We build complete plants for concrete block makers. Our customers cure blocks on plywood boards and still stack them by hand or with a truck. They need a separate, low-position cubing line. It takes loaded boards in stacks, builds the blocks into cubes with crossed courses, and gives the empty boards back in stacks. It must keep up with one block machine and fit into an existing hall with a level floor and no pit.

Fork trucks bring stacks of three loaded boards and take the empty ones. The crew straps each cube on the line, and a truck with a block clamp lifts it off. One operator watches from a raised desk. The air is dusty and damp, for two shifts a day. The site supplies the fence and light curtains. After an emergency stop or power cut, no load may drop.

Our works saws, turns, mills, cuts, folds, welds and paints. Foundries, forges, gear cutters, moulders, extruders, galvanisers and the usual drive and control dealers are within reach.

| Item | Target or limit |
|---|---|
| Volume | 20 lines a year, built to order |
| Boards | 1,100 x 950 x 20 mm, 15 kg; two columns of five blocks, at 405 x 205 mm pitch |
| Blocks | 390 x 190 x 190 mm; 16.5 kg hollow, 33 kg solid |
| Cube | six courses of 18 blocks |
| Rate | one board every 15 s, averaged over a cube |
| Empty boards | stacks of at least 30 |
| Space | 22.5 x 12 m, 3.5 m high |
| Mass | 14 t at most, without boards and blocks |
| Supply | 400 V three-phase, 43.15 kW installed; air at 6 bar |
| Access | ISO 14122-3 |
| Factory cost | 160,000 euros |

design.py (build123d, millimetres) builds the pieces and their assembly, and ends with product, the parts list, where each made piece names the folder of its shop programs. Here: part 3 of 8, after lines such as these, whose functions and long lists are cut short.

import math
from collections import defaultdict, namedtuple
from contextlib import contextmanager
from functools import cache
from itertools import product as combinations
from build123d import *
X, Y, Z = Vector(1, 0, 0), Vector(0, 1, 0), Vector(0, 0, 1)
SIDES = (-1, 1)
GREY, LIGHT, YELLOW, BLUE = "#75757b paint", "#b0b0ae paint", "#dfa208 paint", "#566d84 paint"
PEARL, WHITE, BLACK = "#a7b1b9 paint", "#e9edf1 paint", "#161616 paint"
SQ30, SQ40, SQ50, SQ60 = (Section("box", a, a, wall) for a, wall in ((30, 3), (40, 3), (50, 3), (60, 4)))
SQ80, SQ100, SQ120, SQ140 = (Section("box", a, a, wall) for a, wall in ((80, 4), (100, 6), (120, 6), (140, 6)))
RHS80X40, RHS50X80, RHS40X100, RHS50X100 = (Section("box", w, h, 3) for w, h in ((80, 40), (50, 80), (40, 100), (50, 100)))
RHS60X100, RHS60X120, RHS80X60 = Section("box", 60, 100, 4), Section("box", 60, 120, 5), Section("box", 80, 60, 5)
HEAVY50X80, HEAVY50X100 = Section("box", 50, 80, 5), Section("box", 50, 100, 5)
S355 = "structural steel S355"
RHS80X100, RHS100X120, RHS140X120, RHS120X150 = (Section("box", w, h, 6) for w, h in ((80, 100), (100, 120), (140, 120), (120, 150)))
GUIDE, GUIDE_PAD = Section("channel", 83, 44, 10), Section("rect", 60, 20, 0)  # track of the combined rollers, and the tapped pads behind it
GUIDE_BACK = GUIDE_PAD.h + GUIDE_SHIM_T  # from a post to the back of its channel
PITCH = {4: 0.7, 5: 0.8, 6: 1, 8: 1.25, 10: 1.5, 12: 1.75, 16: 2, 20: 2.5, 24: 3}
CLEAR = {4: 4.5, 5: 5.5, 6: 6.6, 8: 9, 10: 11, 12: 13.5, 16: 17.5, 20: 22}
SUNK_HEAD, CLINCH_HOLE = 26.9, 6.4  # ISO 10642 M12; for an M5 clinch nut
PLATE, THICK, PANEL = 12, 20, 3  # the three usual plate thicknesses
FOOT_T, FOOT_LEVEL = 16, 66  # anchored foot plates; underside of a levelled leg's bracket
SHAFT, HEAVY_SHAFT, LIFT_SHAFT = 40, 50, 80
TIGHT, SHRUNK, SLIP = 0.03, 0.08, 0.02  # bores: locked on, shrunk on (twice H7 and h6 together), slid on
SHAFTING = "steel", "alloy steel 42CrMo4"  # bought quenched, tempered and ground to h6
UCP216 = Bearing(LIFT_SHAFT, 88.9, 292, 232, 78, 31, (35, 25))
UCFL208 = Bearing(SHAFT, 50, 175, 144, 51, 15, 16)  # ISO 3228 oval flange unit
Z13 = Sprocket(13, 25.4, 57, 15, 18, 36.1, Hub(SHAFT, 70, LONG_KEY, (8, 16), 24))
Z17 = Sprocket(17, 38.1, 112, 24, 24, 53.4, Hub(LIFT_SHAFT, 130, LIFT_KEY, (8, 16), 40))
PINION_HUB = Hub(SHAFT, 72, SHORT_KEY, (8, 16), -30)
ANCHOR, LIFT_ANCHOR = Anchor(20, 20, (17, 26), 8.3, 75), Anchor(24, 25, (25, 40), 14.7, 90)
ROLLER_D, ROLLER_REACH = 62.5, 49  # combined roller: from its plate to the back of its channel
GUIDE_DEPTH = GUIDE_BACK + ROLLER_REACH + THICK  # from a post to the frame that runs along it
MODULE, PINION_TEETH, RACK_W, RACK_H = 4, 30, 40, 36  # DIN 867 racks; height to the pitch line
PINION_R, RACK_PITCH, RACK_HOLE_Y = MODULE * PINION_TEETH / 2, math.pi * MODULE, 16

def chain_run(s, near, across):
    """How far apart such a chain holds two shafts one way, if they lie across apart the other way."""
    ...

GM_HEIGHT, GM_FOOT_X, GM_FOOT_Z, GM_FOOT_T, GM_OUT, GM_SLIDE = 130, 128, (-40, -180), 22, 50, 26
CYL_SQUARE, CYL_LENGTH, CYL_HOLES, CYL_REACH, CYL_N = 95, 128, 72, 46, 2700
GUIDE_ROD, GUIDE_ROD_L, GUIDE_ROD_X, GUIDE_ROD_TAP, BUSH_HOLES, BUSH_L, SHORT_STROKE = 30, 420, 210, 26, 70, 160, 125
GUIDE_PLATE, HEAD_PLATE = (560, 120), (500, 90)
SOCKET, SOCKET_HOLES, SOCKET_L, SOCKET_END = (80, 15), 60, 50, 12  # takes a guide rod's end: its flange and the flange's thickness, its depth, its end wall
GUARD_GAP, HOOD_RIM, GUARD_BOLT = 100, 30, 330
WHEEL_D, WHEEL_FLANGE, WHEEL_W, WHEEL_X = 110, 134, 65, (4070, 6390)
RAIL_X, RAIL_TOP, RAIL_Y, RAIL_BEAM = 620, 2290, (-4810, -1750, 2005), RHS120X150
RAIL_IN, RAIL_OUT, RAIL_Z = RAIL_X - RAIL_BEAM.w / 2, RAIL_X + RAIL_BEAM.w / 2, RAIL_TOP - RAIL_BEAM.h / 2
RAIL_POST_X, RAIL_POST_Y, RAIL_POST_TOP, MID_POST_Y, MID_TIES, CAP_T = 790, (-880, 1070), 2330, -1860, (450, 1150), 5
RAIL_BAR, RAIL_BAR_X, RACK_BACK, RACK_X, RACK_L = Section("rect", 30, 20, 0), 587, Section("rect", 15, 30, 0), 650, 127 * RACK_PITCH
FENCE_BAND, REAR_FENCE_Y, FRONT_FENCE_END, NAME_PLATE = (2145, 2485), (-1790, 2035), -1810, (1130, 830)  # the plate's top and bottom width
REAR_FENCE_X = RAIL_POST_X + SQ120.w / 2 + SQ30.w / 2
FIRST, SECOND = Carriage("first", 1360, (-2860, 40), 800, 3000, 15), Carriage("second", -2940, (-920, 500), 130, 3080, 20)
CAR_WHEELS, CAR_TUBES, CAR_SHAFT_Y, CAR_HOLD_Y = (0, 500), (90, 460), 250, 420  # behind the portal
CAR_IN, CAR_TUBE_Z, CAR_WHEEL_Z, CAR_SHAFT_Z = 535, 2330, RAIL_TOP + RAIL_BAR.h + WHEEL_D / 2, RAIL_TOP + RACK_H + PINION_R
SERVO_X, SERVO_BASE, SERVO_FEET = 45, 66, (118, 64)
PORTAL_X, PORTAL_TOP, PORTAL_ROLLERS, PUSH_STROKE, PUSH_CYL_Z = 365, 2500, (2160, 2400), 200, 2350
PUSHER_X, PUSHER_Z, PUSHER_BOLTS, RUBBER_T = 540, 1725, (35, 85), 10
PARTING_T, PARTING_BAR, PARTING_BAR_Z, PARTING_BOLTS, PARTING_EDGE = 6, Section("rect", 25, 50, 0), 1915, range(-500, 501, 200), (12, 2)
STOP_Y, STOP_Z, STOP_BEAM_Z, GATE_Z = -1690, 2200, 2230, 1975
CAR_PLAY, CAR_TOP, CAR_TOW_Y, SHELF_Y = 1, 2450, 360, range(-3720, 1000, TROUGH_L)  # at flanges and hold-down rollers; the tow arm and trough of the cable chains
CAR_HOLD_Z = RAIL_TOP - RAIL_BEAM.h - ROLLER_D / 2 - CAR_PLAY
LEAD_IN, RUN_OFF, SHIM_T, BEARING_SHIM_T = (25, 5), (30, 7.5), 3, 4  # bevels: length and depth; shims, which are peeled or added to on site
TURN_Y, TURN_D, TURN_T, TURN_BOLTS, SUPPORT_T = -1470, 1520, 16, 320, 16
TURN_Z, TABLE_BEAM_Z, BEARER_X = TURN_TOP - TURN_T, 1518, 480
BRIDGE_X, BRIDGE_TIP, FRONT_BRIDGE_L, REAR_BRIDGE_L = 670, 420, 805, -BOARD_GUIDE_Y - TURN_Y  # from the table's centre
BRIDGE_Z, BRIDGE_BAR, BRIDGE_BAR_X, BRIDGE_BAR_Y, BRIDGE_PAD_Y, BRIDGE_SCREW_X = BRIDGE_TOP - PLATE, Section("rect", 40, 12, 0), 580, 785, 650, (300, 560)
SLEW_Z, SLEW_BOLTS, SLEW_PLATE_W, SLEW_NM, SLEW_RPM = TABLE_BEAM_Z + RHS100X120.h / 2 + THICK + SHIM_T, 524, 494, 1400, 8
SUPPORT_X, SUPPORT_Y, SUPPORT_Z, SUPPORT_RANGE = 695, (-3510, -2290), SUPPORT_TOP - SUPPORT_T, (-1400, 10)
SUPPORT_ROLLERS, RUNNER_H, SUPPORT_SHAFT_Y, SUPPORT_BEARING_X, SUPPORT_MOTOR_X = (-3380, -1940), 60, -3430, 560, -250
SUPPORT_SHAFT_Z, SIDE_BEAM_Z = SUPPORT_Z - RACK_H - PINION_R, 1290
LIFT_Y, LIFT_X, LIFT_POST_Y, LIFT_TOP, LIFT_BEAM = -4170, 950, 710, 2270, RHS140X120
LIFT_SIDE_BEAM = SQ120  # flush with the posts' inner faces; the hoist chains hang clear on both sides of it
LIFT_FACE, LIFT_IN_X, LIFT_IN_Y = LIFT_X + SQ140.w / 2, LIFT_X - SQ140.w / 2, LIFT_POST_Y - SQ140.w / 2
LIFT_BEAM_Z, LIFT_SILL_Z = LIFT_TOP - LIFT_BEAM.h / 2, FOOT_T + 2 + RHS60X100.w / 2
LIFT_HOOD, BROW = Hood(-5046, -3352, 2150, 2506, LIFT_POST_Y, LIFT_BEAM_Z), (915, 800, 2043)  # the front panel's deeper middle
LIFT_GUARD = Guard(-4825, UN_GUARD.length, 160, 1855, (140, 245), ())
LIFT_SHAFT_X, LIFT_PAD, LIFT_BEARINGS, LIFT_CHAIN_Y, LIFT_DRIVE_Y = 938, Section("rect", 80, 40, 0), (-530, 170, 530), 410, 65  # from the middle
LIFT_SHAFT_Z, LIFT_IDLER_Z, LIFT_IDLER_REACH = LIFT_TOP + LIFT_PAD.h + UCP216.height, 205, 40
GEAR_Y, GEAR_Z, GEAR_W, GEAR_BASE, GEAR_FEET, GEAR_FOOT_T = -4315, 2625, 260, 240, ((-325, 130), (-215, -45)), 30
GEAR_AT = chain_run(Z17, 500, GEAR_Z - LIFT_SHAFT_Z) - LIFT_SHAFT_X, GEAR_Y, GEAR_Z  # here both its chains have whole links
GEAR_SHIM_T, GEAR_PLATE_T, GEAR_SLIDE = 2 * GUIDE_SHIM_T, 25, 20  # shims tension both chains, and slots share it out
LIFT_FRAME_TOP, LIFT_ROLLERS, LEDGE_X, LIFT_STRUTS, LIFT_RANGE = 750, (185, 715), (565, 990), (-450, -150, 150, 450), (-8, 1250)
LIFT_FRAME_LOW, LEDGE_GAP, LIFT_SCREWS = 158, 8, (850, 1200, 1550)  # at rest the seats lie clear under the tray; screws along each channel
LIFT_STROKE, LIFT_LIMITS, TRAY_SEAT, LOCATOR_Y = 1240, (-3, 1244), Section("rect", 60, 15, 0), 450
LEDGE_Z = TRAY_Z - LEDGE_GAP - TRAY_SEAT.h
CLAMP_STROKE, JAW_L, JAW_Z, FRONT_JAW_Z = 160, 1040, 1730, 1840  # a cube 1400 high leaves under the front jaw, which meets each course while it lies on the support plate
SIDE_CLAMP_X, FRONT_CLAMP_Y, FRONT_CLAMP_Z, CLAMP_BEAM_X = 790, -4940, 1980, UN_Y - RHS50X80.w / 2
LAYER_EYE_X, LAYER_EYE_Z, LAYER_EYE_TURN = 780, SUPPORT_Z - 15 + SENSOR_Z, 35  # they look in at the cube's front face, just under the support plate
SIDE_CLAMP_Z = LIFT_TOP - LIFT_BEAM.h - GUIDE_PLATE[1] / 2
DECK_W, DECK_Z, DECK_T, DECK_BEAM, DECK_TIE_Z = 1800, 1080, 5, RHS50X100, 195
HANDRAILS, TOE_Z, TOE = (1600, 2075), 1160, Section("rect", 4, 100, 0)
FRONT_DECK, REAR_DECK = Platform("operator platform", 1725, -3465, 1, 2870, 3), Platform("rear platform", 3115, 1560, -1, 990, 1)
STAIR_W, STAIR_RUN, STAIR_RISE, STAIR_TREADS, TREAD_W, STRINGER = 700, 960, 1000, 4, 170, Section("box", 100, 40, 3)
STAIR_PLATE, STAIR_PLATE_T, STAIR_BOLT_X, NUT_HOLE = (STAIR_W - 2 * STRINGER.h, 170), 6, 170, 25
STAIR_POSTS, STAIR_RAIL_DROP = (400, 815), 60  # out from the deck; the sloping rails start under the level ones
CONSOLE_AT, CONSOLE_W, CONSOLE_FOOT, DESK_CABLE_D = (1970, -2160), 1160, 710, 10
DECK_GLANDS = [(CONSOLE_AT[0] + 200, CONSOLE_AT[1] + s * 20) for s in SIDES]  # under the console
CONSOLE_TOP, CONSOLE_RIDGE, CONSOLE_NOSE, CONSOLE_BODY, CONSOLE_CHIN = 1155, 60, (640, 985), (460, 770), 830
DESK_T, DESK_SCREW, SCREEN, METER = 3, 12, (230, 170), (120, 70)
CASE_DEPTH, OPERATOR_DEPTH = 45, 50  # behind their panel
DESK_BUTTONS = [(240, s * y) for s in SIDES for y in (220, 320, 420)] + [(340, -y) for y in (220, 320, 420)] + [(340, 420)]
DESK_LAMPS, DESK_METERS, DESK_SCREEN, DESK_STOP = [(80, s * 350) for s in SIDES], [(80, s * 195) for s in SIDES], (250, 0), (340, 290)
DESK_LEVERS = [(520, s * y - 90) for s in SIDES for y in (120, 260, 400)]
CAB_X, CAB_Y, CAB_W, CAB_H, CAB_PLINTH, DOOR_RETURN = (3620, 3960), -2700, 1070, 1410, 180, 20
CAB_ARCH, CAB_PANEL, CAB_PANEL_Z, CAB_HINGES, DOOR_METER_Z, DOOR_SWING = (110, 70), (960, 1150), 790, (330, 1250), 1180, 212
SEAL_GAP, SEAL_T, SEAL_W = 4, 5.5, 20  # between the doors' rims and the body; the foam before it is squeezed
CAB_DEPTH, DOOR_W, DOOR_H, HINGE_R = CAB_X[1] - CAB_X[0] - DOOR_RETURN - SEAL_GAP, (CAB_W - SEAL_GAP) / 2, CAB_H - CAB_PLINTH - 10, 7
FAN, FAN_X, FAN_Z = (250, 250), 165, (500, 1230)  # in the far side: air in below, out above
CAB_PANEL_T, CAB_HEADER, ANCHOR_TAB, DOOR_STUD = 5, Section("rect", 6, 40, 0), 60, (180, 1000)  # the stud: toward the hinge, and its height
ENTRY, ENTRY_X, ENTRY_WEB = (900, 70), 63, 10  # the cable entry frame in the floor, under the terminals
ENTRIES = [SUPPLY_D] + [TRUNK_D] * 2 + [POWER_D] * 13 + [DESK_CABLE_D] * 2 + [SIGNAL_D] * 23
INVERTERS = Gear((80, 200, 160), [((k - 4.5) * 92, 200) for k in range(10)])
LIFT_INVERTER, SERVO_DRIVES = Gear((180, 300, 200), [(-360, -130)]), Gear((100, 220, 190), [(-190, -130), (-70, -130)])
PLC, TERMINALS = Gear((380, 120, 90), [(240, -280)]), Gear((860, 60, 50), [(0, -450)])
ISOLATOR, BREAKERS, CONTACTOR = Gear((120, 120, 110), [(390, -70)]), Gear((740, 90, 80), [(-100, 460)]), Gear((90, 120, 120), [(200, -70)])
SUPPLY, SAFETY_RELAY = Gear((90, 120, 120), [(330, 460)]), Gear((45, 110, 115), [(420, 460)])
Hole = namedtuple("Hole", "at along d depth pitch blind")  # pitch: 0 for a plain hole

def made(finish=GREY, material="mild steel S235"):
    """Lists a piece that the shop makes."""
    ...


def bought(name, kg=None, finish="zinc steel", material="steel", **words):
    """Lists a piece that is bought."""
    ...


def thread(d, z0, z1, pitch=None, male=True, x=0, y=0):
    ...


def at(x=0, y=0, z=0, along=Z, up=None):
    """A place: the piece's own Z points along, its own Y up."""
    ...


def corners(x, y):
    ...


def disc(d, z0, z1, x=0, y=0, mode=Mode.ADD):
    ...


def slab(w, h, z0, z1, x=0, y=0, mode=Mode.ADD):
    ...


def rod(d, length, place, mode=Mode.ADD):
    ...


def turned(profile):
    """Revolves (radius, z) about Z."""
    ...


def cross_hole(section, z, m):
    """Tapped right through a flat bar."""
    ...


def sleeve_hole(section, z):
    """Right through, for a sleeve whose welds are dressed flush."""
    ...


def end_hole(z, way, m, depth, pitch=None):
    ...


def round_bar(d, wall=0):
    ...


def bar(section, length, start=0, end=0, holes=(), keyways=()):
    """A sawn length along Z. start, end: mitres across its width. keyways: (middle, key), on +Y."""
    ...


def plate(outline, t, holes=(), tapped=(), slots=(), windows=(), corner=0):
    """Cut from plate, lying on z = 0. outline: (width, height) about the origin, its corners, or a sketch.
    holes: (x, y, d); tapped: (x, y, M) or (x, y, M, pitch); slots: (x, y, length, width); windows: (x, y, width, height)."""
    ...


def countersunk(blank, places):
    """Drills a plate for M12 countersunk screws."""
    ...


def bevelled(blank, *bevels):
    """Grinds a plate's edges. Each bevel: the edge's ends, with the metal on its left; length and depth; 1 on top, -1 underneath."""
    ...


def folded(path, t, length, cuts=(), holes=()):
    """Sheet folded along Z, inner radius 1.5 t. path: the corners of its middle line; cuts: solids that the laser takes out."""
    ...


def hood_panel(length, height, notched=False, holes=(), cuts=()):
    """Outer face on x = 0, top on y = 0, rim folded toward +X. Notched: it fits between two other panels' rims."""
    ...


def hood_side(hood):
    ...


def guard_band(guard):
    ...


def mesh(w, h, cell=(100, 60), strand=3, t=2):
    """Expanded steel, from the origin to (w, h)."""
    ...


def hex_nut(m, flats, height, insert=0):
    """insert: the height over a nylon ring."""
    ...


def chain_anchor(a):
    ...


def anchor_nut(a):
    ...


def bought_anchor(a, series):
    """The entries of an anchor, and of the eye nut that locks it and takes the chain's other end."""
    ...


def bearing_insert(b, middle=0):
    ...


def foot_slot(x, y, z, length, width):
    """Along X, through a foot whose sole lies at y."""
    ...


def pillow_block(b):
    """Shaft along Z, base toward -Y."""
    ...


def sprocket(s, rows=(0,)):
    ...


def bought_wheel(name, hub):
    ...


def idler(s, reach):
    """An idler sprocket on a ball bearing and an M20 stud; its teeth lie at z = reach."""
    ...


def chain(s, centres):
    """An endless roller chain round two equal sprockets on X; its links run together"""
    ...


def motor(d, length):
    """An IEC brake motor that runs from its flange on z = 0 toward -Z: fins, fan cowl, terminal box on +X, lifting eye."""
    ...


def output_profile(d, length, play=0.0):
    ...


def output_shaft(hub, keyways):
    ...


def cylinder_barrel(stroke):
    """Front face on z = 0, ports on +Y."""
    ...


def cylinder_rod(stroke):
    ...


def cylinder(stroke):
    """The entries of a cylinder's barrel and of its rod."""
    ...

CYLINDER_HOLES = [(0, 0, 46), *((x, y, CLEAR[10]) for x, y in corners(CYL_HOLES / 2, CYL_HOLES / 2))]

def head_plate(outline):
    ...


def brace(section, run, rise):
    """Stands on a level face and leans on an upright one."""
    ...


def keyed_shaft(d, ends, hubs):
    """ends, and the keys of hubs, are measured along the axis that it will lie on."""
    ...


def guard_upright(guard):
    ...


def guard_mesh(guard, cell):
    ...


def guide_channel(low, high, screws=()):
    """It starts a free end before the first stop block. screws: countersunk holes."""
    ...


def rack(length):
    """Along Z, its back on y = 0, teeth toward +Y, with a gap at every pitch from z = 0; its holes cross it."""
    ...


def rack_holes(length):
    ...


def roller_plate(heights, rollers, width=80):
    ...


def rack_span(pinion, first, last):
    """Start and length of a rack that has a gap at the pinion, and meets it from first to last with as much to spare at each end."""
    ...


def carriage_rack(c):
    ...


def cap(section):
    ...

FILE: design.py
@made()
def make_front_rack_back():
    """The rear rack lies against two of them."""
    holes = [Hole(Vector(-RACK_BACK.w / 2, RACK_HOLE_Y - RACK_BACK.h / 2, z), X, 10, RACK_BACK.w, PITCH[10], False) for z in rack_holes(RACK_L)]
    return bar(RACK_BACK, RACK_L, holes=holes)


RACK = dict(name="toothed rack m4, 40 x 40, hardened, cut to length", finish="blackened steel")


@bought(**RACK)
def make_rear_rack():
    return rack(carriage_rack(FIRST)[1])


@bought(**RACK)
def make_front_rack():
    """The support plate has it too."""
    return rack(carriage_rack(SECOND)[1])


FENCE_CLEAR = FENCE_BAND[1] - FENCE_BAND[0] - 2 * SQ30.w
FENCE_MESH = dict(name="expanded steel mesh, 2 mm, cut to size", finish=YELLOW)


def fence_bay(length):
    return mesh((length - 3 * SQ30.w) / 2, FENCE_CLEAR, (110, 55))


@made(YELLOW)
def make_rear_fence_rail():
    return bar(SQ30, REAR_FENCE_Y[1] - REAR_FENCE_Y[0])


@made(YELLOW)
def make_end_fence_rail():
    return bar(SQ30, 2 * REAR_FENCE_X - SQ30.w)


@made(YELLOW)
def make_fence_upright():
    return bar(SQ30, FENCE_CLEAR)


@bought(**FENCE_MESH)
def make_rear_fence_mesh():
    return fence_bay(REAR_FENCE_Y[1] - REAR_FENCE_Y[0])


@bought(**FENCE_MESH)
def make_end_fence_mesh():
    return mesh(2 * REAR_FENCE_X - SQ30.w, FENCE_CLEAR, (110, 55))


@made(YELLOW)
def make_name_plate():
    top, bottom = (w / 2 for w in NAME_PLATE)
    return plate([(-bottom, FENCE_BAND[0]), (bottom, FENCE_BAND[0]), (top, FENCE_BAND[1]), (-top, FENCE_BAND[1])], PANEL)

# ======================================================================== Carriages
@made(LIGHT)
def make_carriage_side():
    """x: behind the portal; y: the height above the floor."""
    front, rear, low, top, hold = CAR_WHEELS[0] - 70, CAR_WHEELS[1] + 70, RAIL_TOP - 5, CAR_TOP, CAR_HOLD_Z
    outline = [(front, low), (CAR_HOLD_Y - 190, low), (CAR_HOLD_Y - 40, hold - 35), (CAR_HOLD_Y + 40, hold - 35), (CAR_HOLD_Y + 90, low), (rear, low), (rear, top - 40), (rear - 40, top), (front + 40, top), (front, top - 40)]
    studs = [(y, CAR_WHEEL_Z, 20) for y in CAR_WHEELS] + [(CAR_HOLD_Y, hold, 20)]
    return plate(outline, THICK, [(CAR_SHAFT_Y, CAR_SHAFT_Z, SHAFT + 6)], studs + [(CAR_SHAFT_Y + s * UCFL208.pitch / 2, CAR_SHAFT_Z, 12) for s in SIDES], corner=10)


@made(LIGHT)
def make_carriage_tube():
    return bar(SQ80, 2 * CAR_IN)


@made(LIGHT)
def make_servo_plate():
    middle = CAR_SHAFT_Y - sum(CAR_TUBES) / 2
    return plate((2 * SERVO_FEET[0] + 50, CAR_TUBES[1] - CAR_TUBES[0] - SQ80.w), THICK, tapped=[(x, y + middle, 12) for x, y in corners(*SERVO_FEET)])


@made(LIGHT)
def make_portal_bracket():
    back, (low, high) = CAR_TUBES[0] - SQ80.w / 2, PORTAL_ROLLERS
    outline = [(-35, low - 35), (35, low - 35), (back + 130, CAR_TUBE_Z - SQ80.h / 2), (back, CAR_TUBE_Z - SQ80.h / 2), (back, high + 35), (-35, high + 35)]
    return plate(outline, THICK, tapped=[(0, z, 20) for z in PORTAL_ROLLERS])


@made(LIGHT)
def make_cylinder_shelf():
    back = CAR_TUBES[0] - SQ80.w / 2
    return plate([(-80, back), (-60, -60), (60, -60), (80, back)], THICK, CYLINDER_HOLES)


@made(LIGHT, S355)
def make_portal_leg():
    return bar(GUIDE, PORTAL_TOP - PUSHER_Z, holes=[Hole(Vector(0, 0, z), Y, CLEAR[12], GUIDE.wall + 0.5, 0, False) for z in PUSHER_BOLTS])


@made(LIGHT, S355)
def make_short_portal_leg():
    return bar(GUIDE, PORTAL_TOP - PARTING_BAR_Z)


@made(LIGHT)
def make_portal_head():
    return bar(SQ60, 2 * (PORTAL_X + GUIDE.h))


@made(LIGHT)
def make_rod_socket():
    return bar(round_bar(40), PORTAL_TOP - PUSH_CYL_Z - CYL_REACH, holes=[end_hole(0, Z, 20, 26, 1.5)])


def pusher_arm(front, h, bolts=()):
    return plate([(front, 0), (GUIDE.w / 2, 0), (GUIDE.w / 2, h), (front, h)], THICK, tapped=[(0, z, 12) for z in bolts])


@made(LIGHT)
def make_long_pusher_arm():
    return pusher_arm(PARTING_T + PARTING_BAR.w - FIRST.reach, PARTING_BAR.h)


@made(LIGHT)
def make_parting_bar():
    holes = [Hole(Vector(-PARTING_BAR.w / 2, 0, PUSHER_X + x), X, 10, PARTING_BAR.w, PITCH[10], False) for x in PARTING_BOLTS]
    return bar(PARTING_BAR, 2 * PUSHER_X, holes=holes)


@made("steel", "wear steel 450 HB")
def make_parting_blade():
    edge, top = ((-PUSHER_X, 0), (PUSHER_X, 0)), PARTING_BAR_Z + PARTING_BAR.h - PUSHER_Z
    blank = plate([*edge, (PUSHER_X, top), (-PUSHER_X, top)], PARTING_T, [(x, top - PARTING_BAR.h / 2, CLEAR[10]) for x in PARTING_BOLTS])
    return bevelled(blank, *((*edge, PARTING_EDGE, side) for side in SIDES))


@made(LIGHT)
def make_short_pusher_arm():
    return pusher_arm(RUBBER_T + RHS60X120.w - SECOND.reach, RHS60X120.h, PUSHER_BOLTS)


@made(*SHAFTING)
def make_pinion_shaft():
    """Its third keyway takes the sprocket where it drives the support plate."""
    return keyed_shaft(SHAFT, (-RACK_X - 25, RACK_X + 25), {SUPPORT_MOTOR_X: Z13.hub, **{s * RACK_X: PINION_HUB for s in SIDES}})


@bought("flanged track wheel 110, sealed ball bearings, stud M20", finish="zinc steel", threads=[thread(20, 0, -THICK)])
def make_carriage_wheel():
    flange = RAIL_BAR_X - RAIL_BAR.w / 2 - CAR_IN - THICK - CAR_PLAY
    tread = flange + RAIL_BAR.w + 4
    with BuildPart() as piece:
        add(turned([(0, -THICK), (10, -THICK), (10, 0), (22, 0), (22, 7), (65, 7), (65, flange), (WHEEL_D / 2, flange), (WHEEL_D / 2, tread), (40, tread), (36, tread - 8), (16, tread - 8), (16, tread), (0, tread)]))
    return piece.part


def servo_gearmotor(top):
    """A bevel gear case round a hollow shaft on X, with an upright planetary stage, servo motor and encoder."""
    flange = 300
    with BuildPart() as piece:
        slab(2 * SERVO_FEET[0] + 30, 2 * SERVO_FEET[1] + 30, -SERVO_BASE, 15 - SERVO_BASE)
        with BuildSketch(Plane.XY.offset(-SERVO_BASE)) as case:
            RectangleRounded(160, 170, 25)
        extrude(case.sketch, SERVO_BASE + 95)
        rod(120, 200, at(-100, 0, 0, X))
        add(turned([(0, 95), (92, 95), (92, 115), (78, 125), (78, 190), (105, 200), (105, 235), (70, 245), (70, flange - 20), (0, flange - 20)]))
        slab(180, 180, flange - 20, flange)
        with BuildSketch(Plane.XY.offset(flange)) as stator:
            chamfer(Rectangle(165, 165).vertices(), 30)
            with PolarLocations(82.5, 4), GridLocations(1, 30, 1, 3):
                Rectangle(8, 10, mode=Mode.SUBTRACT)
        extrude(stator.sketch, top - flange - 50)
        disc(115, top - 50, top)
        for z in (top - 90, top - 150):
            rod(28, 30, at(0, 75, z, Y))
        rod(60.1, 200, at(-100, 0, 0, X), Mode.SUBTRACT)
        rod(80.1, 40.1, at(-20.05, 0, 0, X), Mode.SUBTRACT)
        for x, y in corners(*SERVO_FEET):
            disc(CLEAR[12], -SERVO_BASE, 15 - SERVO_BASE, x, y, Mode.SUBTRACT)
    return piece.part


def servo_output():
    with BuildPart() as piece:
        for d, x, length in ((60, -100, 235), (80, -20, 40), (100, 105, 30)):
            rod(d, length, at(x, 0, 0, X))
        rod(SHAFT - TIGHT, 240, at(-100, 0, 0, X), Mode.SUBTRACT)
    return piece.part


SERVO = "bevel servo gear motor 3 kW 400 V, i = {}, brake, absolute encoder, hollow shaft 40 with shrink disc"


@bought(SERVO.format(FIRST.ratio), 46, BLACK, "aluminium")
def make_first_servo():
    return servo_gearmotor(FIRST.top - CAR_SHAFT_Z)


@bought(SERVO.format(FIRST.ratio), finish="blackened steel")
def make_first_servo_output():
    return servo_output()


@bought(SERVO.format(SECOND.ratio), 52, BLACK, "aluminium")
def make_second_servo():
    return servo_gearmotor(SECOND.top - CAR_SHAFT_Z)


@bought(SERVO.format(SECOND.ratio), finish="blackened steel")
def make_second_servo_output():
    return servo_output()


@cylinder(PUSH_STROKE)[0]
def make_long_cylinder():
    return cylinder_barrel(PUSH_STROKE)


@cylinder(PUSH_STROKE)[1]
def make_long_piston():
    return cylinder_rod(PUSH_STROKE)


@made(LIGHT)
def make_gate_hanger():
    return bar(SQ40, STOP_Z - CYL_REACH - THICK - GATE_Z - RHS40X100.h)


@made(LIGHT)
def make_gate_bar():
    return bar(RHS40X100, 2 * PUSHER_X)


# ======================================================================== Turntable and support plate
def bolt_circle(d):
    return [(d / 2 * math.sin(math.radians(a)), d / 2 * math.cos(math.radians(a))) for a in range(0, 360, 60)]


@made()
def make_slew_plate():
    return plate((SLEW_PLATE_W, RAIL_POST_Y[0] - MID_POST_Y + RHS100X120.w), THICK, [(0, SLEW_OFFSET, 400)], [(x, y + SLEW_OFFSET, 12) for x, y in bolt_circle(SLEW_BOLTS)], corner=10)


SLEW, SLEW_OFFSET = "slewing ring gear motor 1.5 kW 400 V 3.5 A, i = 180, spring brake, absolute encoder on the ring, IP55", TURN_Y - (RAIL_POST_Y[0] + MID_POST_Y) / 2
SLEW_H, SLEW_MOTOR_X = TURN_Z - SLEW_Z, 362


@bought(SLEW, 70, BLUE, "cast iron")
def make_slew_drive():
    with BuildPart() as piece:
        disc(SLEW_BOLTS + 36, 0, 15)
        disc(480, 0, SLEW_H - 15)
        slab(SLEW_MOTOR_X, 130, 0, SLEW_H - 25, SLEW_MOTOR_X / 2)
        disc(170, -110, SLEW_H - 25, SLEW_MOTOR_X)
        with Locations(at(SLEW_MOTOR_X, 0, -110, Z, -X)):
            add(motor(160, 320))
        disc(380.1, 0, SLEW_H, mode=Mode.SUBTRACT)
        disc(410.1, 29.95, 60.05, mode=Mode.SUBTRACT)
        for x, y in bolt_circle(SLEW_BOLTS):
            disc(CLEAR[12], 0, 15, x, y, Mode.SUBTRACT)
    return piece.part


@bought(SLEW, 30, "steel", threads=[thread(12, SLEW_H, SLEW_H - 25, male=False, x=x, y=y) for x, y in bolt_circle(TURN_BOLTS)])
def make_slew_ring():
    with BuildPart() as piece:
        add(turned([(130, 10), (190, 10), (190, 30), (205, 30), (205, 60), (190, 60), (190, SLEW_H), (130, SLEW_H)]))
        for x, y in bolt_circle(TURN_BOLTS):
            disc(12, SLEW_H - 25, SLEW_H, x, y, Mode.SUBTRACT)
    return piece.part


@made("steel", "wear steel 450 HB")
def make_turntable():
    r, (length, depth) = TURN_D / 2, LEAD_IN
    with BuildPart() as blank:
        add(turned([(0, 0), (r, 0), (r, TURN_T - depth), (r - length, TURN_T), (0, TURN_T)]))
    rim = [(r * math.cos(math.radians(a)), r * math.sin(math.radians(a))) for a in range(0, 361, 2)]
    blank.part.stock = dict(t=TURN_T, bevels=[(rim, TURN_T - depth, math.degrees(math.atan2(depth, length)))])
    return countersunk(blank.part, bolt_circle(TURN_BOLTS))


BRIDGE_SCREWS = [(s * x, y) for s in SIDES for x, y in (*((x, BRIDGE_BAR_Y) for x in BRIDGE_SCREW_X), (BRIDGE_SCREW_X[1], BRIDGE_PAD_Y))]


def bridge_plate(length, flare=(100, 15)):
    """flare: the far edge falls back at both ends."""
    half = [(BRIDGE_X, BRIDGE_TIP), (BRIDGE_X, length - flare[1]), (BRIDGE_X - flare[0], length)] if flare else [(BRIDGE_X, BRIDGE_TIP), (BRIDGE_X, length)]
    with BuildSketch() as outline:
        Polygon(*half, *((-x, y) for x, y in half[::-1]), align=None)
        Circle(TURN_D / 2 + 5, mode=Mode.SUBTRACT)
    return countersunk(plate(outline.sketch, PLATE), BRIDGE_SCREWS)


@made("steel", S355)
def make_rear_bridge():
    """Its edge holds the board back while the blocks slide off."""
    return bevelled(bridge_plate(REAR_BRIDGE_L), ((BRIDGE_X, REAR_BRIDGE_L), (-BRIDGE_X, REAR_BRIDGE_L), LEAD_IN, 1))


@made("steel", S355)
def make_front_bridge():
    return bridge_plate(FRONT_BRIDGE_L, None)


@made()
def make_bridge_bearer():
    return bar(RHS60X100, 2 * FRONT_BRIDGE_L)


@made()
def make_bridge_bar():
    return bar(BRIDGE_BAR, 2 * BRIDGE_BAR_X, holes=[cross_hole(BRIDGE_BAR, BRIDGE_BAR_X + s * x, 12) for s in SIDES for x in BRIDGE_SCREW_X])


@made()
def make_bridge_pad():
    start = BEARER_X - RHS60X100.w / 2
    return bar(BRIDGE_BAR, BRIDGE_BAR_X - start, holes=[cross_hole(BRIDGE_BAR, BRIDGE_SCREW_X[1] - start, 12)])


SUPPORT_TRACK = SUPPORT_ROLLERS[0] + SUPPORT_RANGE[0], SUPPORT_ROLLERS[1] + SUPPORT_RANGE[1]
SUPPORT_SCREW_Y = LIFT_Y + LIFT_POST_Y  # each channel's middle screw, at the lift's rear post
SUPPORT_RACK = rack_span(SUPPORT_SHAFT_Y, 0, -SUPPORT_RANGE[0])
SUPPORT_RACK_X, SUPPORT_MOTOR_Z = SUPPORT_X - THICK - RACK_W / 2, SIDE_BEAM_Z + RHS100X120.h / 2 + THICK + GM_HEIGHT
SUPPORT_MOTOR = (SUPPORT_MOTOR_X, SUPPORT_SHAFT_Y + chain_run(Z13, 630, SUPPORT_SHAFT_Z - SUPPORT_MOTOR_Z))


@made("steel", S355)
def make_support_plate():
    x, y = SUPPORT_X, (SUPPORT_Y[1] - SUPPORT_Y[0]) / 2
    return bevelled(plate((2 * x, 2 * y), SUPPORT_T), ((x, y), (-x, y), LEAD_IN, 1), ((-x, -y), (x, -y), RUN_OFF, 1))


@made("steel")
def make_support_runner():
    """x: the line's Y; y: from the plate's underside."""
    front, rear = SUPPORT_RACK[0], SUPPORT_ROLLERS[1] + 28
    studs = [(y, -RUNNER_H / 2, 20) for y in SUPPORT_ROLLERS] + [(SUPPORT_RACK[0] + y, -RACK_HOLE_Y, 10) for y in rack_holes(SUPPORT_RACK[1])]
    return plate([(front, -RUNNER_H), (rear, -RUNNER_H), (rear, 0), (front, 0)], THICK, tapped=studs)


@made(GREY, S355)
def make_support_channel():
    return guide_channel(*SUPPORT_TRACK, [SUPPORT_SCREW_Y])


# ======================================================================== Cube lift
LIFT_TRACK = LIFT_ROLLERS[0] + LIFT_RANGE[0], LIFT_ROLLERS[1] + LIFT_RANGE[1]
LIFT_FRAME_Y = LIFT_IN_Y - GUIDE_DEPTH


@made()
def make_lift_post():
    return bar(SQ140, LIFT_TOP - FOOT_T - CAP_T)


@made()
def make_channel_pad():
    return bar(GUIDE_PAD, GUIDE_PAD.w, holes=[cross_hole(GUIDE_PAD, GUIDE_PAD.w / 2, 12)])


@made()
def make_lift_post_cap():
    return cap(SQ140)


@made()
def make_lift_side_beam():
    return bar(LIFT_SIDE_BEAM, 2 * LIFT_IN_Y)


@made()
def make_lift_front_beam():
    return bar(LIFT_BEAM, 2 * LIFT_IN_X)


@made()
def make_lift_stub():
    return bar(LIFT_BEAM, LIFT_IN_X - RAIL_OUT)


@made()
def make_lift_sill():
    return bar(RHS60X100, 2 * LIFT_IN_Y)


@made()
def make_middle_beam():
    return bar(RHS100X120, 2 * LIFT_IN_X)


@made()
def make_middle_tie():
    return bar(SQ60, 2 * LIFT_IN_X)


@made()
def make_table_side_beam():
    """It also lies between the rail posts, behind the turntable."""
    return bar(RHS100X120, MID_POST_Y - LIFT_Y - LIFT_POST_Y - SQ140.w)


@made()
def make_support_motor_tie():
    return bar(RHS50X100, 2 * LIFT_X - RHS100X120.w)


@made()
def make_channel_stub():
    return bar(SQ60, LIFT_IN_X - SUPPORT_X - ROLLER_REACH - GUIDE_BACK)


@made()
def make_lift_bearing_pad():
    """It holds the shaft so high that the drive chain's plates clear the side beam."""
    holes = [cross_hole(LIFT_PAD, UCP216.length / 2 + s * UCP216.pitch / 2, 20) for s in SIDES]
    return bar(LIFT_PAD, UCP216.length, holes=holes)


@made()
def make_lift_idler_lug():
    height = LIFT_IDLER_Z - LIFT_SILL_Z - RHS60X100.w / 2
    return plate([(-35, 0), (35, 0), (35, height + 35), (-35, height + 35)], THICK, tapped=[(0, height, 20)])


@made()
def make_gear_bearer():
    return bar(RHS60X100, 2 * RAIL_OUT)


@made()
def make_gear_plate():
    """In the gear unit's own X, and its own Z reversed."""
    (x0, x1), (z0, z1) = GEAR_FEET
    return plate([(x0 - 50, -z1 - 70), (x1 + 80, -z1 - 70), (x1 + 80, -z0 + 70), (x0 - 50, -z0 + 70)], GEAR_PLATE_T, tapped=[(x, -z, 20) for x, z in combinations(*GEAR_FEET)], corner=10)


LIFT_GEAR = "helical-bevel gear motor 11 kW 400 V 22 A, i = 104, spring brake, encoder, IP55"
LIFT_GEAR_KEYS = [LIFT_Y + s * LIFT_DRIVE_Y - GEAR_AT[1] for s in SIDES]


@bought(LIFT_GEAR, 370, BLUE, "cast iron")
def make_lift_gearmotor():
    """The shaft leaves along +Z, the feet are toward -Y, the motor lies toward -X."""
    (x0, x1), neck, motor_y = GEAR_FEET[0], -370, -15
    with BuildPart() as piece:
        with BuildSketch() as case:
            Polygon((190, -GEAR_BASE), (190, 240), (-130, 240), (neck + 20, 110), (neck + 20, -GEAR_BASE), align=None)
            fillet(case.vertices().filter_by(lambda v: v.Y > 0), 60)
        extrude(case.sketch, -GEAR_W)
        fillet(piece.edges().filter_by(lambda e: e.bounding_box().size.Z < 1 and e.center().Y > 1 - GEAR_BASE), 12)
        for (x, z), way in zip(combinations(*GEAR_FEET), SIDES * 2):
            slab(90, 90, z - 30 - 20 * (way < 0), z + 30 + 20 * (way > 0), x + 20 * (x < 0) - 15 * (x > 0), GEAR_FOOT_T + 45 - GEAR_BASE, Mode.SUBTRACT)
            slab(90, GEAR_FOOT_T, z - 45, z + 45, x, GEAR_FOOT_T / 2 - GEAR_BASE)
            extrude(foot_slot(x, -GEAR_BASE, z, GEAR_SLIDE + CLEAR[20], CLEAR[20]), GEAR_FOOT_T, mode=Mode.SUBTRACT)
        add(turned([(0, -GEAR_W - 22), (115, -GEAR_W - 22), (140, -GEAR_W), (140, 0), (90, 14), (0, 14)]))
        for y in range(-100, 120, 50):
            slab(165, 14, -GEAR_W - 12, -GEAR_W + 1, neck + 130, y)
        with Locations(at(neck, motor_y, -GEAR_W / 2, X)):
            add(turned([(0, -45), (170, -45), (200, -20), (200, 20), (0, 20)]))
        with Locations(at(neck, motor_y, -GEAR_W / 2, X, Y)):
            add(motor(310, 600))
        with Locations(at(0, 255, -GEAR_W / 2, Z)):
            Torus(22, 8)
        add(turned(output_profile(LIFT_SHAFT, 20, 0.05)), mode=Mode.SUBTRACT)
    return piece.part


@bought(LIFT_GEAR, finish="steel")
def make_lift_output():
    return output_shaft(Z17.hub, LIFT_GEAR_KEYS)


@made(*SHAFTING)
def make_lift_shaft():
    return keyed_shaft(LIFT_SHAFT, (LIFT_BEARINGS[0] - 45, LIFT_BEARINGS[-1] + 45), dict.fromkeys((-LIFT_CHAIN_Y, -LIFT_DRIVE_Y, LIFT_CHAIN_Y), Z17.hub))


@bought("pillow block bearing UCP216", 6, BLACK, "cast iron")
def make_lift_pillow_block():
    return pillow_block(UCP216)


@bought("pillow block bearing UCP216", 2.8, "steel")
def make_lift_pillow_insert():
    return bearing_insert(UCP216)


@bought_wheel("sprocket 24B-1 z17", Z17.hub)
def make_lift_sprocket():
    return sprocket(Z17)


@bought("idler sprocket 24B-1 z17 on a ball bearing, stud M20", finish="blackened steel", threads=[thread(20, 0, -THICK)])
def make_lift_idler():
    return idler(Z17, LIFT_IDLER_REACH)


@bought("roller chain 24B-1", finish="blackened steel")
def make_left_lift_chain():
    return chain(Z17, math.hypot(LIFT_SHAFT_X + GEAR_AT[0], GEAR_AT[2] - LIFT_SHAFT_Z))


@bought("roller chain 24B-1", finish="blackened steel")
def make_right_lift_chain():
    return chain(Z17, math.hypot(LIFT_SHAFT_X - GEAR_AT[0], GEAR_AT[2] - LIFT_SHAFT_Z))


@made("steel", S355)
def make_lift_channel():
    return guide_channel(*LIFT_TRACK, LIFT_SCREWS)


@made(LIGHT, S355)
def make_lift_ledge():
    outline = [(LEDGE_X[0], -LIFT_FRAME_Y), (LEDGE_X[1], -LIFT_FRAME_Y), (LEDGE_X[1], LIFT_FRAME_Y), (LEDGE_X[0], LIFT_FRAME_Y)]
    return plate(outline, THICK, windows=[(LIFT_SHAFT_X - 120, s * LIFT_CHAIN_Y, 90, 60) for s in SIDES], corner=5)  # ways for the chains


@made(LIGHT, S355)
def make_tray_seat():
    return bar(TRAY_SEAT, 2 * LIFT_FRAME_Y)


@made(LIGHT, S355)
def make_tray_locator():
    """Its ramp centres the tray, so that the runners come down between the rollers' flanges."""
    return plate([(0, 0), (34, 0), (34, 38), (14, 38), (0, TRAY_SEAT.h + 5)], THICK)


@made(LIGHT, S355)
def make_lift_frame_end():
    return roller_plate((0, LIFT_FRAME_TOP - LIFT_FRAME_LOW), [z - LIFT_FRAME_LOW for z in LIFT_ROLLERS], 70)


@made(LIGHT, S355)
def make_lift_frame_rail():
    return bar(HEAVY50X80, 2 * LIFT_FRAME_Y)


@made(LIGHT, S355)
def make_lift_frame_strut():
    return bar(HEAVY50X100, LIFT_FRAME_TOP - LEDGE_Z - 2 * HEAVY50X80.h)


@made(LIGHT, S355)
def make_lift_anchor_lug():
    return plate([(-50, -145), (50, -145), (35, 32), (-35, 32)], LIFT_ANCHOR.lug, tapped=[(0, 0, LIFT_ANCHOR.m)])


@bought_anchor(LIFT_ANCHOR, "24B-1")[0]
def make_lift_anchor():
    return chain_anchor(LIFT_ANCHOR)


@bought_anchor(LIFT_ANCHOR, "24B-1")[1]
def make_lift_anchor_nut():
    return anchor_nut(LIFT_ANCHOR)


@made(YELLOW)
def make_lift_hood_side():
    return hood_side(LIFT_HOOD)


@made(YELLOW)
def make_lift_hood_front():
    half, (wide, narrow, low), top = LIFT_FACE + GUARD_GAP - PANEL, BROW, LIFT_HOOD.top
    corner = [(wide, LIFT_HOOD.bottom), (narrow, low), (half + 1, low - 1), (half + 1, LIFT_HOOD.bottom)]
    cuts = [Solid.extrude(Face(Wire.make_polygon([(-1, z - top, half + s * x) for x, z in corner])), X * (PANEL + 2)) for s in SIDES]
    return hood_panel(2 * half, top - low, True, cuts=cuts)


FRONT_FENCE_Y, FRONT_FENCE_X = (LIFT_HOOD.end - SQ30.w, FRONT_FENCE_END), LIFT_FACE + GUARD_GAP - PANEL - SQ30.w / 2


@made(YELLOW)
def make_front_fence_rail():
    return bar(SQ30, FRONT_FENCE_Y[1] - FRONT_FENCE_Y[0])


@made(YELLOW)
def make_bolted_fence_upright():
    return bar(SQ30, FENCE_CLEAR, holes=[sleeve_hole(SQ30, LIFT_BEAM_Z - FENCE_BAND[0] - SQ30.w)])


@bought(**FENCE_MESH)
def make_front_fence_mesh():
    return fence_bay(FRONT_FENCE_Y[1] - FRONT_FENCE_Y[0])


@made()
def make_lift_guard_upright():
    return guard_upright(LIFT_GUARD)


@made(YELLOW)
def make_lift_band():
    return guard_band(LIFT_GUARD)


@bought("expanded steel mesh, 2 mm, cut to size", finish=LIGHT)
def make_lift_mesh():
    return guard_mesh(LIFT_GUARD, (110, 130))


@made()
def make_clamp_arm():
    return bar(SQ60, LIFT_IN_X - RAIL_OUT)


@made(LIGHT)
def make_clamp_beam():
    """It also spans the unloader's cradle."""
    return bar(RHS50X80, 2 * CLAMP_BEAM_X)


@made(LIGHT)
def make_clamp_hanger():
    return bar(SQ50, LIFT_TOP - LIFT_BEAM.h - FRONT_CLAMP_Z - GUIDE_PLATE[1] / 2 - RHS50X80.h)


@made(LIGHT)
def make_layer_eye_rod():
    """It is also the tow arm of each cable chain."""
    return bar(SQ30, FRONT_CLAMP_Z + GUIDE_PLATE[1] / 2 + RHS50X80.h - LAYER_EYE_Z)


def jaw_outline(half, drop):
    return [(-half, HEAD_PLATE[1] / 2), (-half, -drop), (half, -drop), (half, HEAD_PLATE[1] / 2)]


@made(LIGHT)
def make_side_jaw_plate():
    """The jaw hangs well under the cylinder, so the guide rods run through into sockets, which take the moment."""
    top, drop = HEAD_PLATE[1] / 2, SIDE_CLAMP_Z - JAW_Z - RHS60X120.h
    bolts = [(s * GUIDE_ROD_X + x, y, 10) for s in SIDES for x, y in corners(SOCKET_HOLES / 2, SOCKET_HOLES / 2)]
    return plate(jaw_outline(GUIDE_ROD_X + 50, drop), THICK, [(s * GUIDE_ROD_X, 0, GUIDE_ROD + 1) for s in SIDES], [(0, 0, 20, 1.5), *bolts],
                 windows=[(0, -(drop + top) / 2, 260, drop - top - 50)])


@bought(f"flanged shaft socket {GUIDE_ROD} H7 x {SOCKET_L}, for an end screw M12", finish="blackened steel")
def make_shaft_socket():
    with BuildPart() as piece:
        slab(SOCKET[0], SOCKET[0], 0, SOCKET[1])
        disc(52, 0, SOCKET_L + SOCKET_END)
        disc(GUIDE_ROD + SLIP, 0, SOCKET_L, mode=Mode.SUBTRACT)
        disc(CLEAR[12], 0, SOCKET_L + SOCKET_END, mode=Mode.SUBTRACT)
        for x, y in corners(SOCKET_HOLES / 2, SOCKET_HOLES / 2):
            disc(CLEAR[10], 0, SOCKET[1], x, y, Mode.SUBTRACT)
    return piece.part


@bought(f"linear shaft {GUIDE_ROD} h6 x {GUIDE_ROD_L}, hardened to 60 HRC and ground, one end tapped M12", finish="chrome", material="hardened steel 60 HRC",
        threads=[thread(12, 0, GUIDE_ROD_TAP, male=False)])
def make_jaw_guide_rod():
    """All guided cylinders have it."""
    return bar(round_bar(GUIDE_ROD), GUIDE_ROD_L, holes=[end_hole(0, Z, 12, GUIDE_ROD_TAP)])


@made(LIGHT)
def make_front_jaw_plate():
    return head_plate(jaw_outline(HEAD_PLATE[0] / 2, FRONT_CLAMP_Z - FRONT_JAW_Z))


@made(LIGHT)
def make_jaw_bar():
    """It is also the second pusher's bar."""
    return bar(RHS60X120, JAW_L)


@made("black rubber", "rubber NR")
def make_jaw_pad():
    return plate((JAW_L, RHS60X120.h - 20), RUBBER_T, corner=5)


@cylinder(CLAMP_STROKE)[0]
def make_clamp_cylinder():
    return cylinder_barrel(CLAMP_STROKE)


@cylinder(CLAMP_STROKE)[1]
def make_clamp_piston():
    return cylinder_rod(CLAMP_STROKE)


# ======================================================================== Platforms
STAIR_SLOPE = math.degrees(math.atan2(STAIR_RISE, STAIR_RUN))
STAIR_TAN, STAIR_COS = STAIR_RISE / STAIR_RUN, math.cos(math.radians(STAIR_SLOPE))
STAIR_X = DECK_W - STAIR_W + STRINGER.h / 2, DECK_W - STRINGER.h / 2
STAIR_BOLTS = [sum(STAIR_X) / 2 + s * STAIR_BOLT_X for s in SIDES]
DECK_BEAM_Z, GATE_L = DECK_Z - DECK_T - DECK_BEAM.h / 2, STAIR_X[0] - 1.5 * SQ40.w


def rail_bay(p):
    return (p.depth - 2 * SQ40.w - (p.bays - 1) * SQ30.w) / p.bays


def deck_plate(p, holes=(), tapped=()):
    return plate([(0, 0), (DECK_W, 0), (DECK_W, p.depth), (0, p.depth)], DECK_T, holes, tapped)


CONSOLE_BOLTS = [(CONSOLE_AT[0] + x, CONSOLE_AT[1] + s * (CONSOLE_W - RHS80X40.w) / 2) for x in (20, CONSOLE_FOOT - 20) for s in SIDES]  # from under the deck, with the nuts in the feet's open ends


@made()
def make_platform_leg():
    return bar(SQ60, DECK_Z - DECK_T - PLATE)

@made()
def make_deck_cross_beam():
    """All are drilled for the stair, so that it can stand at either end. Each nut goes in through the wide hole behind it."""
    holes = [Hole(Vector(s * DECK_BEAM.w / 2, 0, x - SQ60.w), -X * s, d, DECK_BEAM.wall, 0, False) for x in STAIR_BOLTS for s, d in zip(SIDES, (CLEAR[12], NUT_HOLE))]
    return bar(DECK_BEAM, DECK_W - 2 * SQ60.w, holes=holes)


@made()
def make_long_deck_beam():
    return bar(DECK_BEAM, FRONT_DECK.depth - 2 * SQ60.w)


@made("#4a4a4e paint")
def make_long_deck():
    own = lambda places, *size: [(x - FRONT_DECK.x, y - FRONT_DECK.y, *size) for x, y in places]
    return deck_plate(FRONT_DECK, own(CONSOLE_BOLTS, CLEAR[12]), own(DECK_GLANDS, 20, 1.5))


@bought("cable gland M20 x 1.5, IP68", 0.03, "chrome", "brass", threads=[thread(20, 0, -9, 1.5)])
def make_cable_gland():
    with BuildPart() as piece:
        add(turned([(DESK_CABLE_D / 2, -9), (10, -9), (10, 8), (12, 8), (12, 20), (8, 26), (DESK_CABLE_D / 2, 26)]))
        add(hex_nut(20, 24, 5))
    return piece.part


@made("#4a4a4e paint")
def make_short_deck():
    return deck_plate(REAR_DECK)


@made()
def make_deck_cross_tie():
    return bar(SQ40, DECK_W - 2 * SQ60.w)


@made()
def make_long_deck_tie():
    return bar(SQ40, FRONT_DECK.depth - 2 * SQ60.w)


@made()
def make_short_deck_tie():
    return bar(SQ40, REAR_DECK.depth - 2 * SQ60.w)


@made()
def make_long_handrail():
    return bar(SQ30, FRONT_DECK.depth - 2 * SQ40.w)


@made()
def make_knee_rail():
    """It is also the rear platform's handrail."""
    return bar(SQ30, rail_bay(FRONT_DECK))


@made()
def make_gate_rail():
    return bar(SQ30, GATE_L)


@made()
def make_handrail_post():
    return bar(SQ30, HANDRAILS[1] - SQ30.h / 2 - DECK_Z - CAP_T)


@made()
def make_handrail_shoe():
    return cap(SQ40)


@made()
def make_corner_post():
    return bar(SQ40, HANDRAILS[1] + SQ30.h / 2 - DECK_Z - CAP_T)


@made()
def make_long_toe_board():
    return bar(TOE, rail_bay(FRONT_DECK))


@made()
def make_cross_toe_board():
    return bar(TOE, DECK_W - 2 * SQ40.w)


@made()
def make_gate_toe_board():
    return bar(TOE, GATE_L)


@made()
def make_stringer():
    return brace(STRINGER, STAIR_RUN, STAIR_RISE)


@made()
def make_stair_plate():
    return plate(STAIR_PLATE, STAIR_PLATE_T, [(s * STAIR_BOLT_X, (STAIR_PLATE[1] - DECK_BEAM.h) / 2, CLEAR[12]) for s in SIDES])


@made()
def make_tread():
    t, half = PANEL, (TREAD_W - PANEL) / 2
    return folded([(-half, -35), (-half, -t / 2), (half, -t / 2), (half, -35)], t, STAIR_X[1] - STAIR_X[0] - STRINGER.h)


def sloping_rail(run):
    return bar(SQ30, run / STAIR_COS, -STAIR_SLOPE, -STAIR_SLOPE)


@made()
def make_stair_handrail():
    return sloping_rail(STAIR_POSTS[1] + SQ30.w / 2)


@made()
def make_upper_stair_rail():
    """Both bays of a stair's knee rail have it."""
    return sloping_rail(STAIR_POSTS[0] - SQ30.w / 2)


@made()
def make_stair_post():
    return bar(SQ30, HANDRAILS[1] - STAIR_RAIL_DROP - STAIR_RISE - (STRINGER.w + SQ30.w) / 2 / STAIR_COS, STAIR_SLOPE, STAIR_SLOPE)


# ======================================================================== Console
DESK_DOWN = Vector(CONSOLE_NOSE[0] - CONSOLE_RIDGE, 0, CONSOLE_NOSE[1] - CONSOLE_TOP)
DESK_L, CONSOLE_IN = DESK_DOWN.length, CONSOLE_W - 2 * PANEL
DESK_SCREWS = [(x, s * (CONSOLE_IN / 2 - DESK_SCREW)) for x in (60, DESK_L - 60) for s in SIDES]
STEEL_GREY = "#6c6c6c paint"


@made(STEEL_GREY)
def make_console_side():
    foot = RHS80X40.h
    return plate([(0, foot), (CONSOLE_BODY[0], foot), CONSOLE_BODY, (CONSOLE_NOSE[0], CONSOLE_CHIN), CONSOLE_NOSE, (CONSOLE_RIDGE, CONSOLE_TOP), (0, CONSOLE_TOP)], PANEL)


@made(STEEL_GREY)
def make_console_back():
    t = PANEL / 2
    return folded([(t, RHS80X40.h), (t, CONSOLE_TOP - t), (CONSOLE_RIDGE - 1, CONSOLE_TOP - t)], PANEL, CONSOLE_IN)


@made(STEEL_GREY)
def make_console_front():
    t = PANEL / 2
    x, nose = CONSOLE_BODY[0] - t, CONSOLE_NOSE[0] - t
    return folded([(x, RHS80X40.h), (x, CONSOLE_BODY[1] + t), (nose, CONSOLE_CHIN + t), (nose, CONSOLE_NOSE[1] - 1)], PANEL, CONSOLE_IN)


@made(STEEL_GREY)
def make_console_foot():
    holes = [Hole(Vector(0, -RHS80X40.h / 2, x - CONSOLE_AT[0]), Y, CLEAR[12], RHS80X40.wall, 0, False) for x, y in CONSOLE_BOLTS[::2]]
    return bar(RHS80X40, CONSOLE_FOOT, holes=holes)


@made(STEEL_GREY)
def make_desk_ledge():
    return plate((DESK_L - 40, 2 * DESK_SCREW), 6, tapped=[(x - DESK_L / 2, 0, 5) for x, y in DESK_SCREWS[::2]])


@made(YELLOW)
def make_console_trim():
    return plate([(-330, CONSOLE_CHIN - 10), (330, CONSOLE_CHIN - 10), (400, CONSOLE_NOSE[1] - 5), (-400, CONSOLE_NOSE[1] - 5)], PANEL, corner=8)


def bezel_screws(size):
    return [(s * (size[0] / 2 - 8), 0) for s in SIDES]


def bezel_window(size):
    return size[0] - 30, size[1] - 14


@made(WHITE)
def make_desk():
    """x runs down the slope."""
    panels = [(DESK_SCREEN, SCREEN), *((place, METER) for place in DESK_METERS)]
    holes = [(x, y, 22.5) for x, y in (*DESK_BUTTONS, *DESK_LAMPS, DESK_STOP, *DESK_LEVERS)]  # IEC 60947-5-1 holes
    holes += [(x, y, CLEAR[5]) for x, y in DESK_SCREWS] + [(x, y + u, CLINCH_HOLE) for (x, y), size in panels for u, v in bezel_screws(size)]
    return plate([(0, -CONSOLE_W / 2), (DESK_L, -CONSOLE_W / 2), (DESK_L, CONSOLE_W / 2), (0, CONSOLE_W / 2)], DESK_T, holes,
                 windows=[(x, y, *bezel_window(size)[::-1]) for (x, y), size in panels])


def panel_device(size):
    """A bezel on two screws, with its case behind the panel."""
    with BuildPart() as piece:
        with BuildSketch() as bezel:
            RectangleRounded(*size, 5)
            with Locations(*bezel_screws(size)):
                Circle(CLEAR[5] / 2, mode=Mode.SUBTRACT)
        extrude(bezel.sketch, 8)
        slab(size[0] - 36, size[1] - 24, 7, 8, mode=Mode.SUBTRACT)
        slab(*(v - 4 for v in bezel_window(size)), -CASE_DEPTH, 0)
    return piece.part


def operator(head):
    """A 22 mm panel operator; head: its profile above the panel."""
    with BuildPart() as piece:
        add(turned([(0, -OPERATOR_DEPTH), (9, -OPERATOR_DEPTH), (9, -18), (11, -18), (11, 0), *head]))
    return piece.part


OPERATOR = dict(material="PA6", threads=[thread(22, 0, -18, 1.5)])


@bought("touch panel 10 inch, 24 V 12 W, Ethernet", 1.1, "#4b4d50 plastic", "PC")
def make_touch_panel():
    return panel_device(SCREEN)


@bought("digital panel meter, 24 V 2 W", 0.2, "#3a3c40 plastic", "PC")
def make_panel_meter():
    return panel_device(METER)


@bought("push button 22 mm, 24 V", finish="#2f4a3a plastic", **OPERATOR)
def make_push_button():
    return operator([(15, 0), (15, 10), (12, 10), (12, 14), (0, 14)])


@bought("pilot lamp 22 mm, LED 24 V 0.5 W", finish="#8e1a1a plastic", **OPERATOR)
def make_pilot_lamp():
    return operator([(16, 0), (16, 8), (13, 18), (6, 23), (0, 24)])


@bought("emergency stop button 22 mm, two break contacts, 24 V", finish="#b01c14 plastic", **OPERATOR)
def make_stop_button():
    return operator([(30, 0), (30, 2), (14, 2), (14, 22), (22, 24), (22, 32), (14, 38), (0, 39)])


@bought("joystick switch 22 mm, two ways, 24 V", finish="black plastic", **OPERATOR)
def make_lever_switch():
    return operator([(17, 0), (17, 10), (8, 24), (5, 26), (5, 62), (11, 70), (13, 92), (8, 100), (0, 101)])


@bought("ring nut M22 x 1.5 of a panel operator", finish="black plastic", material="PA6", threads=[thread(22, 0, 8, 1.5, False)])
def make_ring_nut():
    return hex_nut(22, 28, 8)


# ======================================================================== Cabinet
def arch(middle, width):
    """The outline of a plinth's cut-out."""
    return [(middle - width / 2, 0), (middle - width / 2 + CAB_ARCH[1] * 0.7, CAB_ARCH[0]), (middle + width / 2 - CAB_ARCH[1] * 0.7, CAB_ARCH[0]), (middle + width / 2, 0)]


CAB_IN, CAB_FLOOR = CAB_W - 2 * PANEL, CAB_PLINTH - 2
CAB_GREY = "#85868c paint"
HANDLE_X, HANDLE_Z = PANEL + SQ30.w + CAB_PANEL_T + ISOLATOR.size[2] / 2, CAB_PANEL_Z + ISOLATOR.places[0][1]  # the isolator is worked from the far side


def cabinet_wall(fans=(), holes=()):
    outline = [(0, 0), *arch(CAB_DEPTH / 2, CAB_DEPTH - 2 * CAB_ARCH[1]), (CAB_DEPTH, 0), (CAB_DEPTH, CAB_H), (0, CAB_H)]
    return plate(outline, PANEL, [*holes, *((FAN_X + x, z, CLINCH_HOLE) for z in fans for x, _ in bezel_screws(FAN))], windows=[(FAN_X, z, *bezel_window(FAN)) for z in fans])


@made(CAB_GREY)
def make_cabinet_side():
    return cabinet_wall()


@made(CAB_GREY)
def make_cabinet_fan_side():
    return cabinet_wall(FAN_Z, [(HANDLE_X, HANDLE_Z, 22.5)])


@bought("filter fan 24 V 40 W, 230 m3/h, with finger guard", 2, "#9a9a92 plastic", "ABS")
def make_filter_fan():
    with BuildPart() as piece:
        add(panel_device(FAN))
        with GridLocations(1, 14, 1, 15):
            Box(FAN[0] - 60, 8, 100, mode=Mode.SUBTRACT)
    return piece.part


@made(CAB_GREY)
def make_cabinet_back():
    """Folded over to make the roof, which covers the doors' tops."""
    t = PANEL / 2
    gap = Solid.extrude(Face(Wire.make_polygon([(-1, y - 0.01 * (not y), z) for z, y in arch(CAB_IN / 2, CAB_IN - 2 * CAB_ARCH[1])])), X * (PANEL + 2))
    return folded([(t, 0), (t, CAB_H - t), (CAB_X[1] - CAB_X[0], CAB_H - t)], PANEL, CAB_IN, [gap])


@made(CAB_GREY)
def make_cabinet_plinth():
    half, top = CAB_IN / 2, CAB_FLOOR - PANEL
    return plate([(-half, 0), *arch(0, CAB_W - 2 * CAB_ARCH[1]), (half, 0), (half, top), (-half, top)], PANEL)


@made(CAB_GREY)
def make_cabinet_floor():
    x = ENTRY_X - (CAB_DEPTH + PANEL) / 2
    return plate((CAB_DEPTH - PANEL, CAB_IN), PANEL, [(x, y, CLINCH_HOLE) for y, _ in bezel_screws(ENTRY)], windows=[(x, 0, *bezel_window(ENTRY)[::-1])])


def entry_places():
    """Each cable's diameter, and its place along the entry frame."""
    start = -(sum(ENTRIES) + ENTRY_WEB * (len(ENTRIES) - 1)) / 2
    return [(d, start + sum(ENTRIES[:k]) + k * ENTRY_WEB + d / 2) for k, d in enumerate(ENTRIES)]


@bought("cable entry frame, with a grommet and strain relief for each cable", 0.7, "black plastic", "PA6")
def make_cable_entry():
    with BuildPart() as piece:
        slab(*ENTRY, 0, 8)
        for d, x in entry_places():
            disc(d + 8, 8, 16, x)
            disc(d, 0, 16, x, mode=Mode.SUBTRACT)
        for x, y in bezel_screws(ENTRY):
            disc(CLEAR[5], 0, 8, x, y, Mode.SUBTRACT)
    return piece.part


@made(CAB_GREY)
def make_anchor_tab():
    return plate((ANCHOR_TAB, ANCHOR_TAB), 6, [(0, 0, CLEAR[12])])  # M12 anchors


@made(CAB_GREY)
def make_cabinet_header():
    return bar(CAB_HEADER, CAB_IN)  # the locks' tongues turn behind it


@made(CAB_GREY)
def make_cabinet_jamb():
    return bar(CAB_HEADER, CAB_H - PANEL - CAB_FLOOR - 2 * CAB_HEADER.h)


FOAM = dict(finish="black rubber", material="EPDM foam")


@bought(f"door seal of closed-cell EPDM foam, {SEAL_W} x {SEAL_T}, self-adhesive strip", **FOAM)
def make_door_seal():
    height = DOOR_H + 2 * PANEL
    return plate((CAB_W, height), SEAL_T, windows=[(0, 0, CAB_W - 2 * SEAL_W, height - 2 * SEAL_W)])


@bought(f"door seal of closed-cell EPDM foam, 10 x {SEAL_T}, self-adhesive", **FOAM)
def make_middle_seal():
    return plate((10, DOOR_H), SEAL_T)


@made(CAB_GREY)
def make_cabinet_rail():
    return bar(SQ30, CAB_PANEL[1] - 100)


CAB_GEAR = INVERTERS, LIFT_INVERTER, SERVO_DRIVES, PLC, TERMINALS, ISOLATOR, BREAKERS, CONTACTOR, SUPPLY, SAFETY_RELAY


@made(LIGHT)
def make_mounting_plate():
    return plate(CAB_PANEL, CAB_PANEL_T, tapped=[(x, y + s * (g.size[1] / 2 + 12), 5) for g in CAB_GEAR for x, y in g.places for s in SIDES])
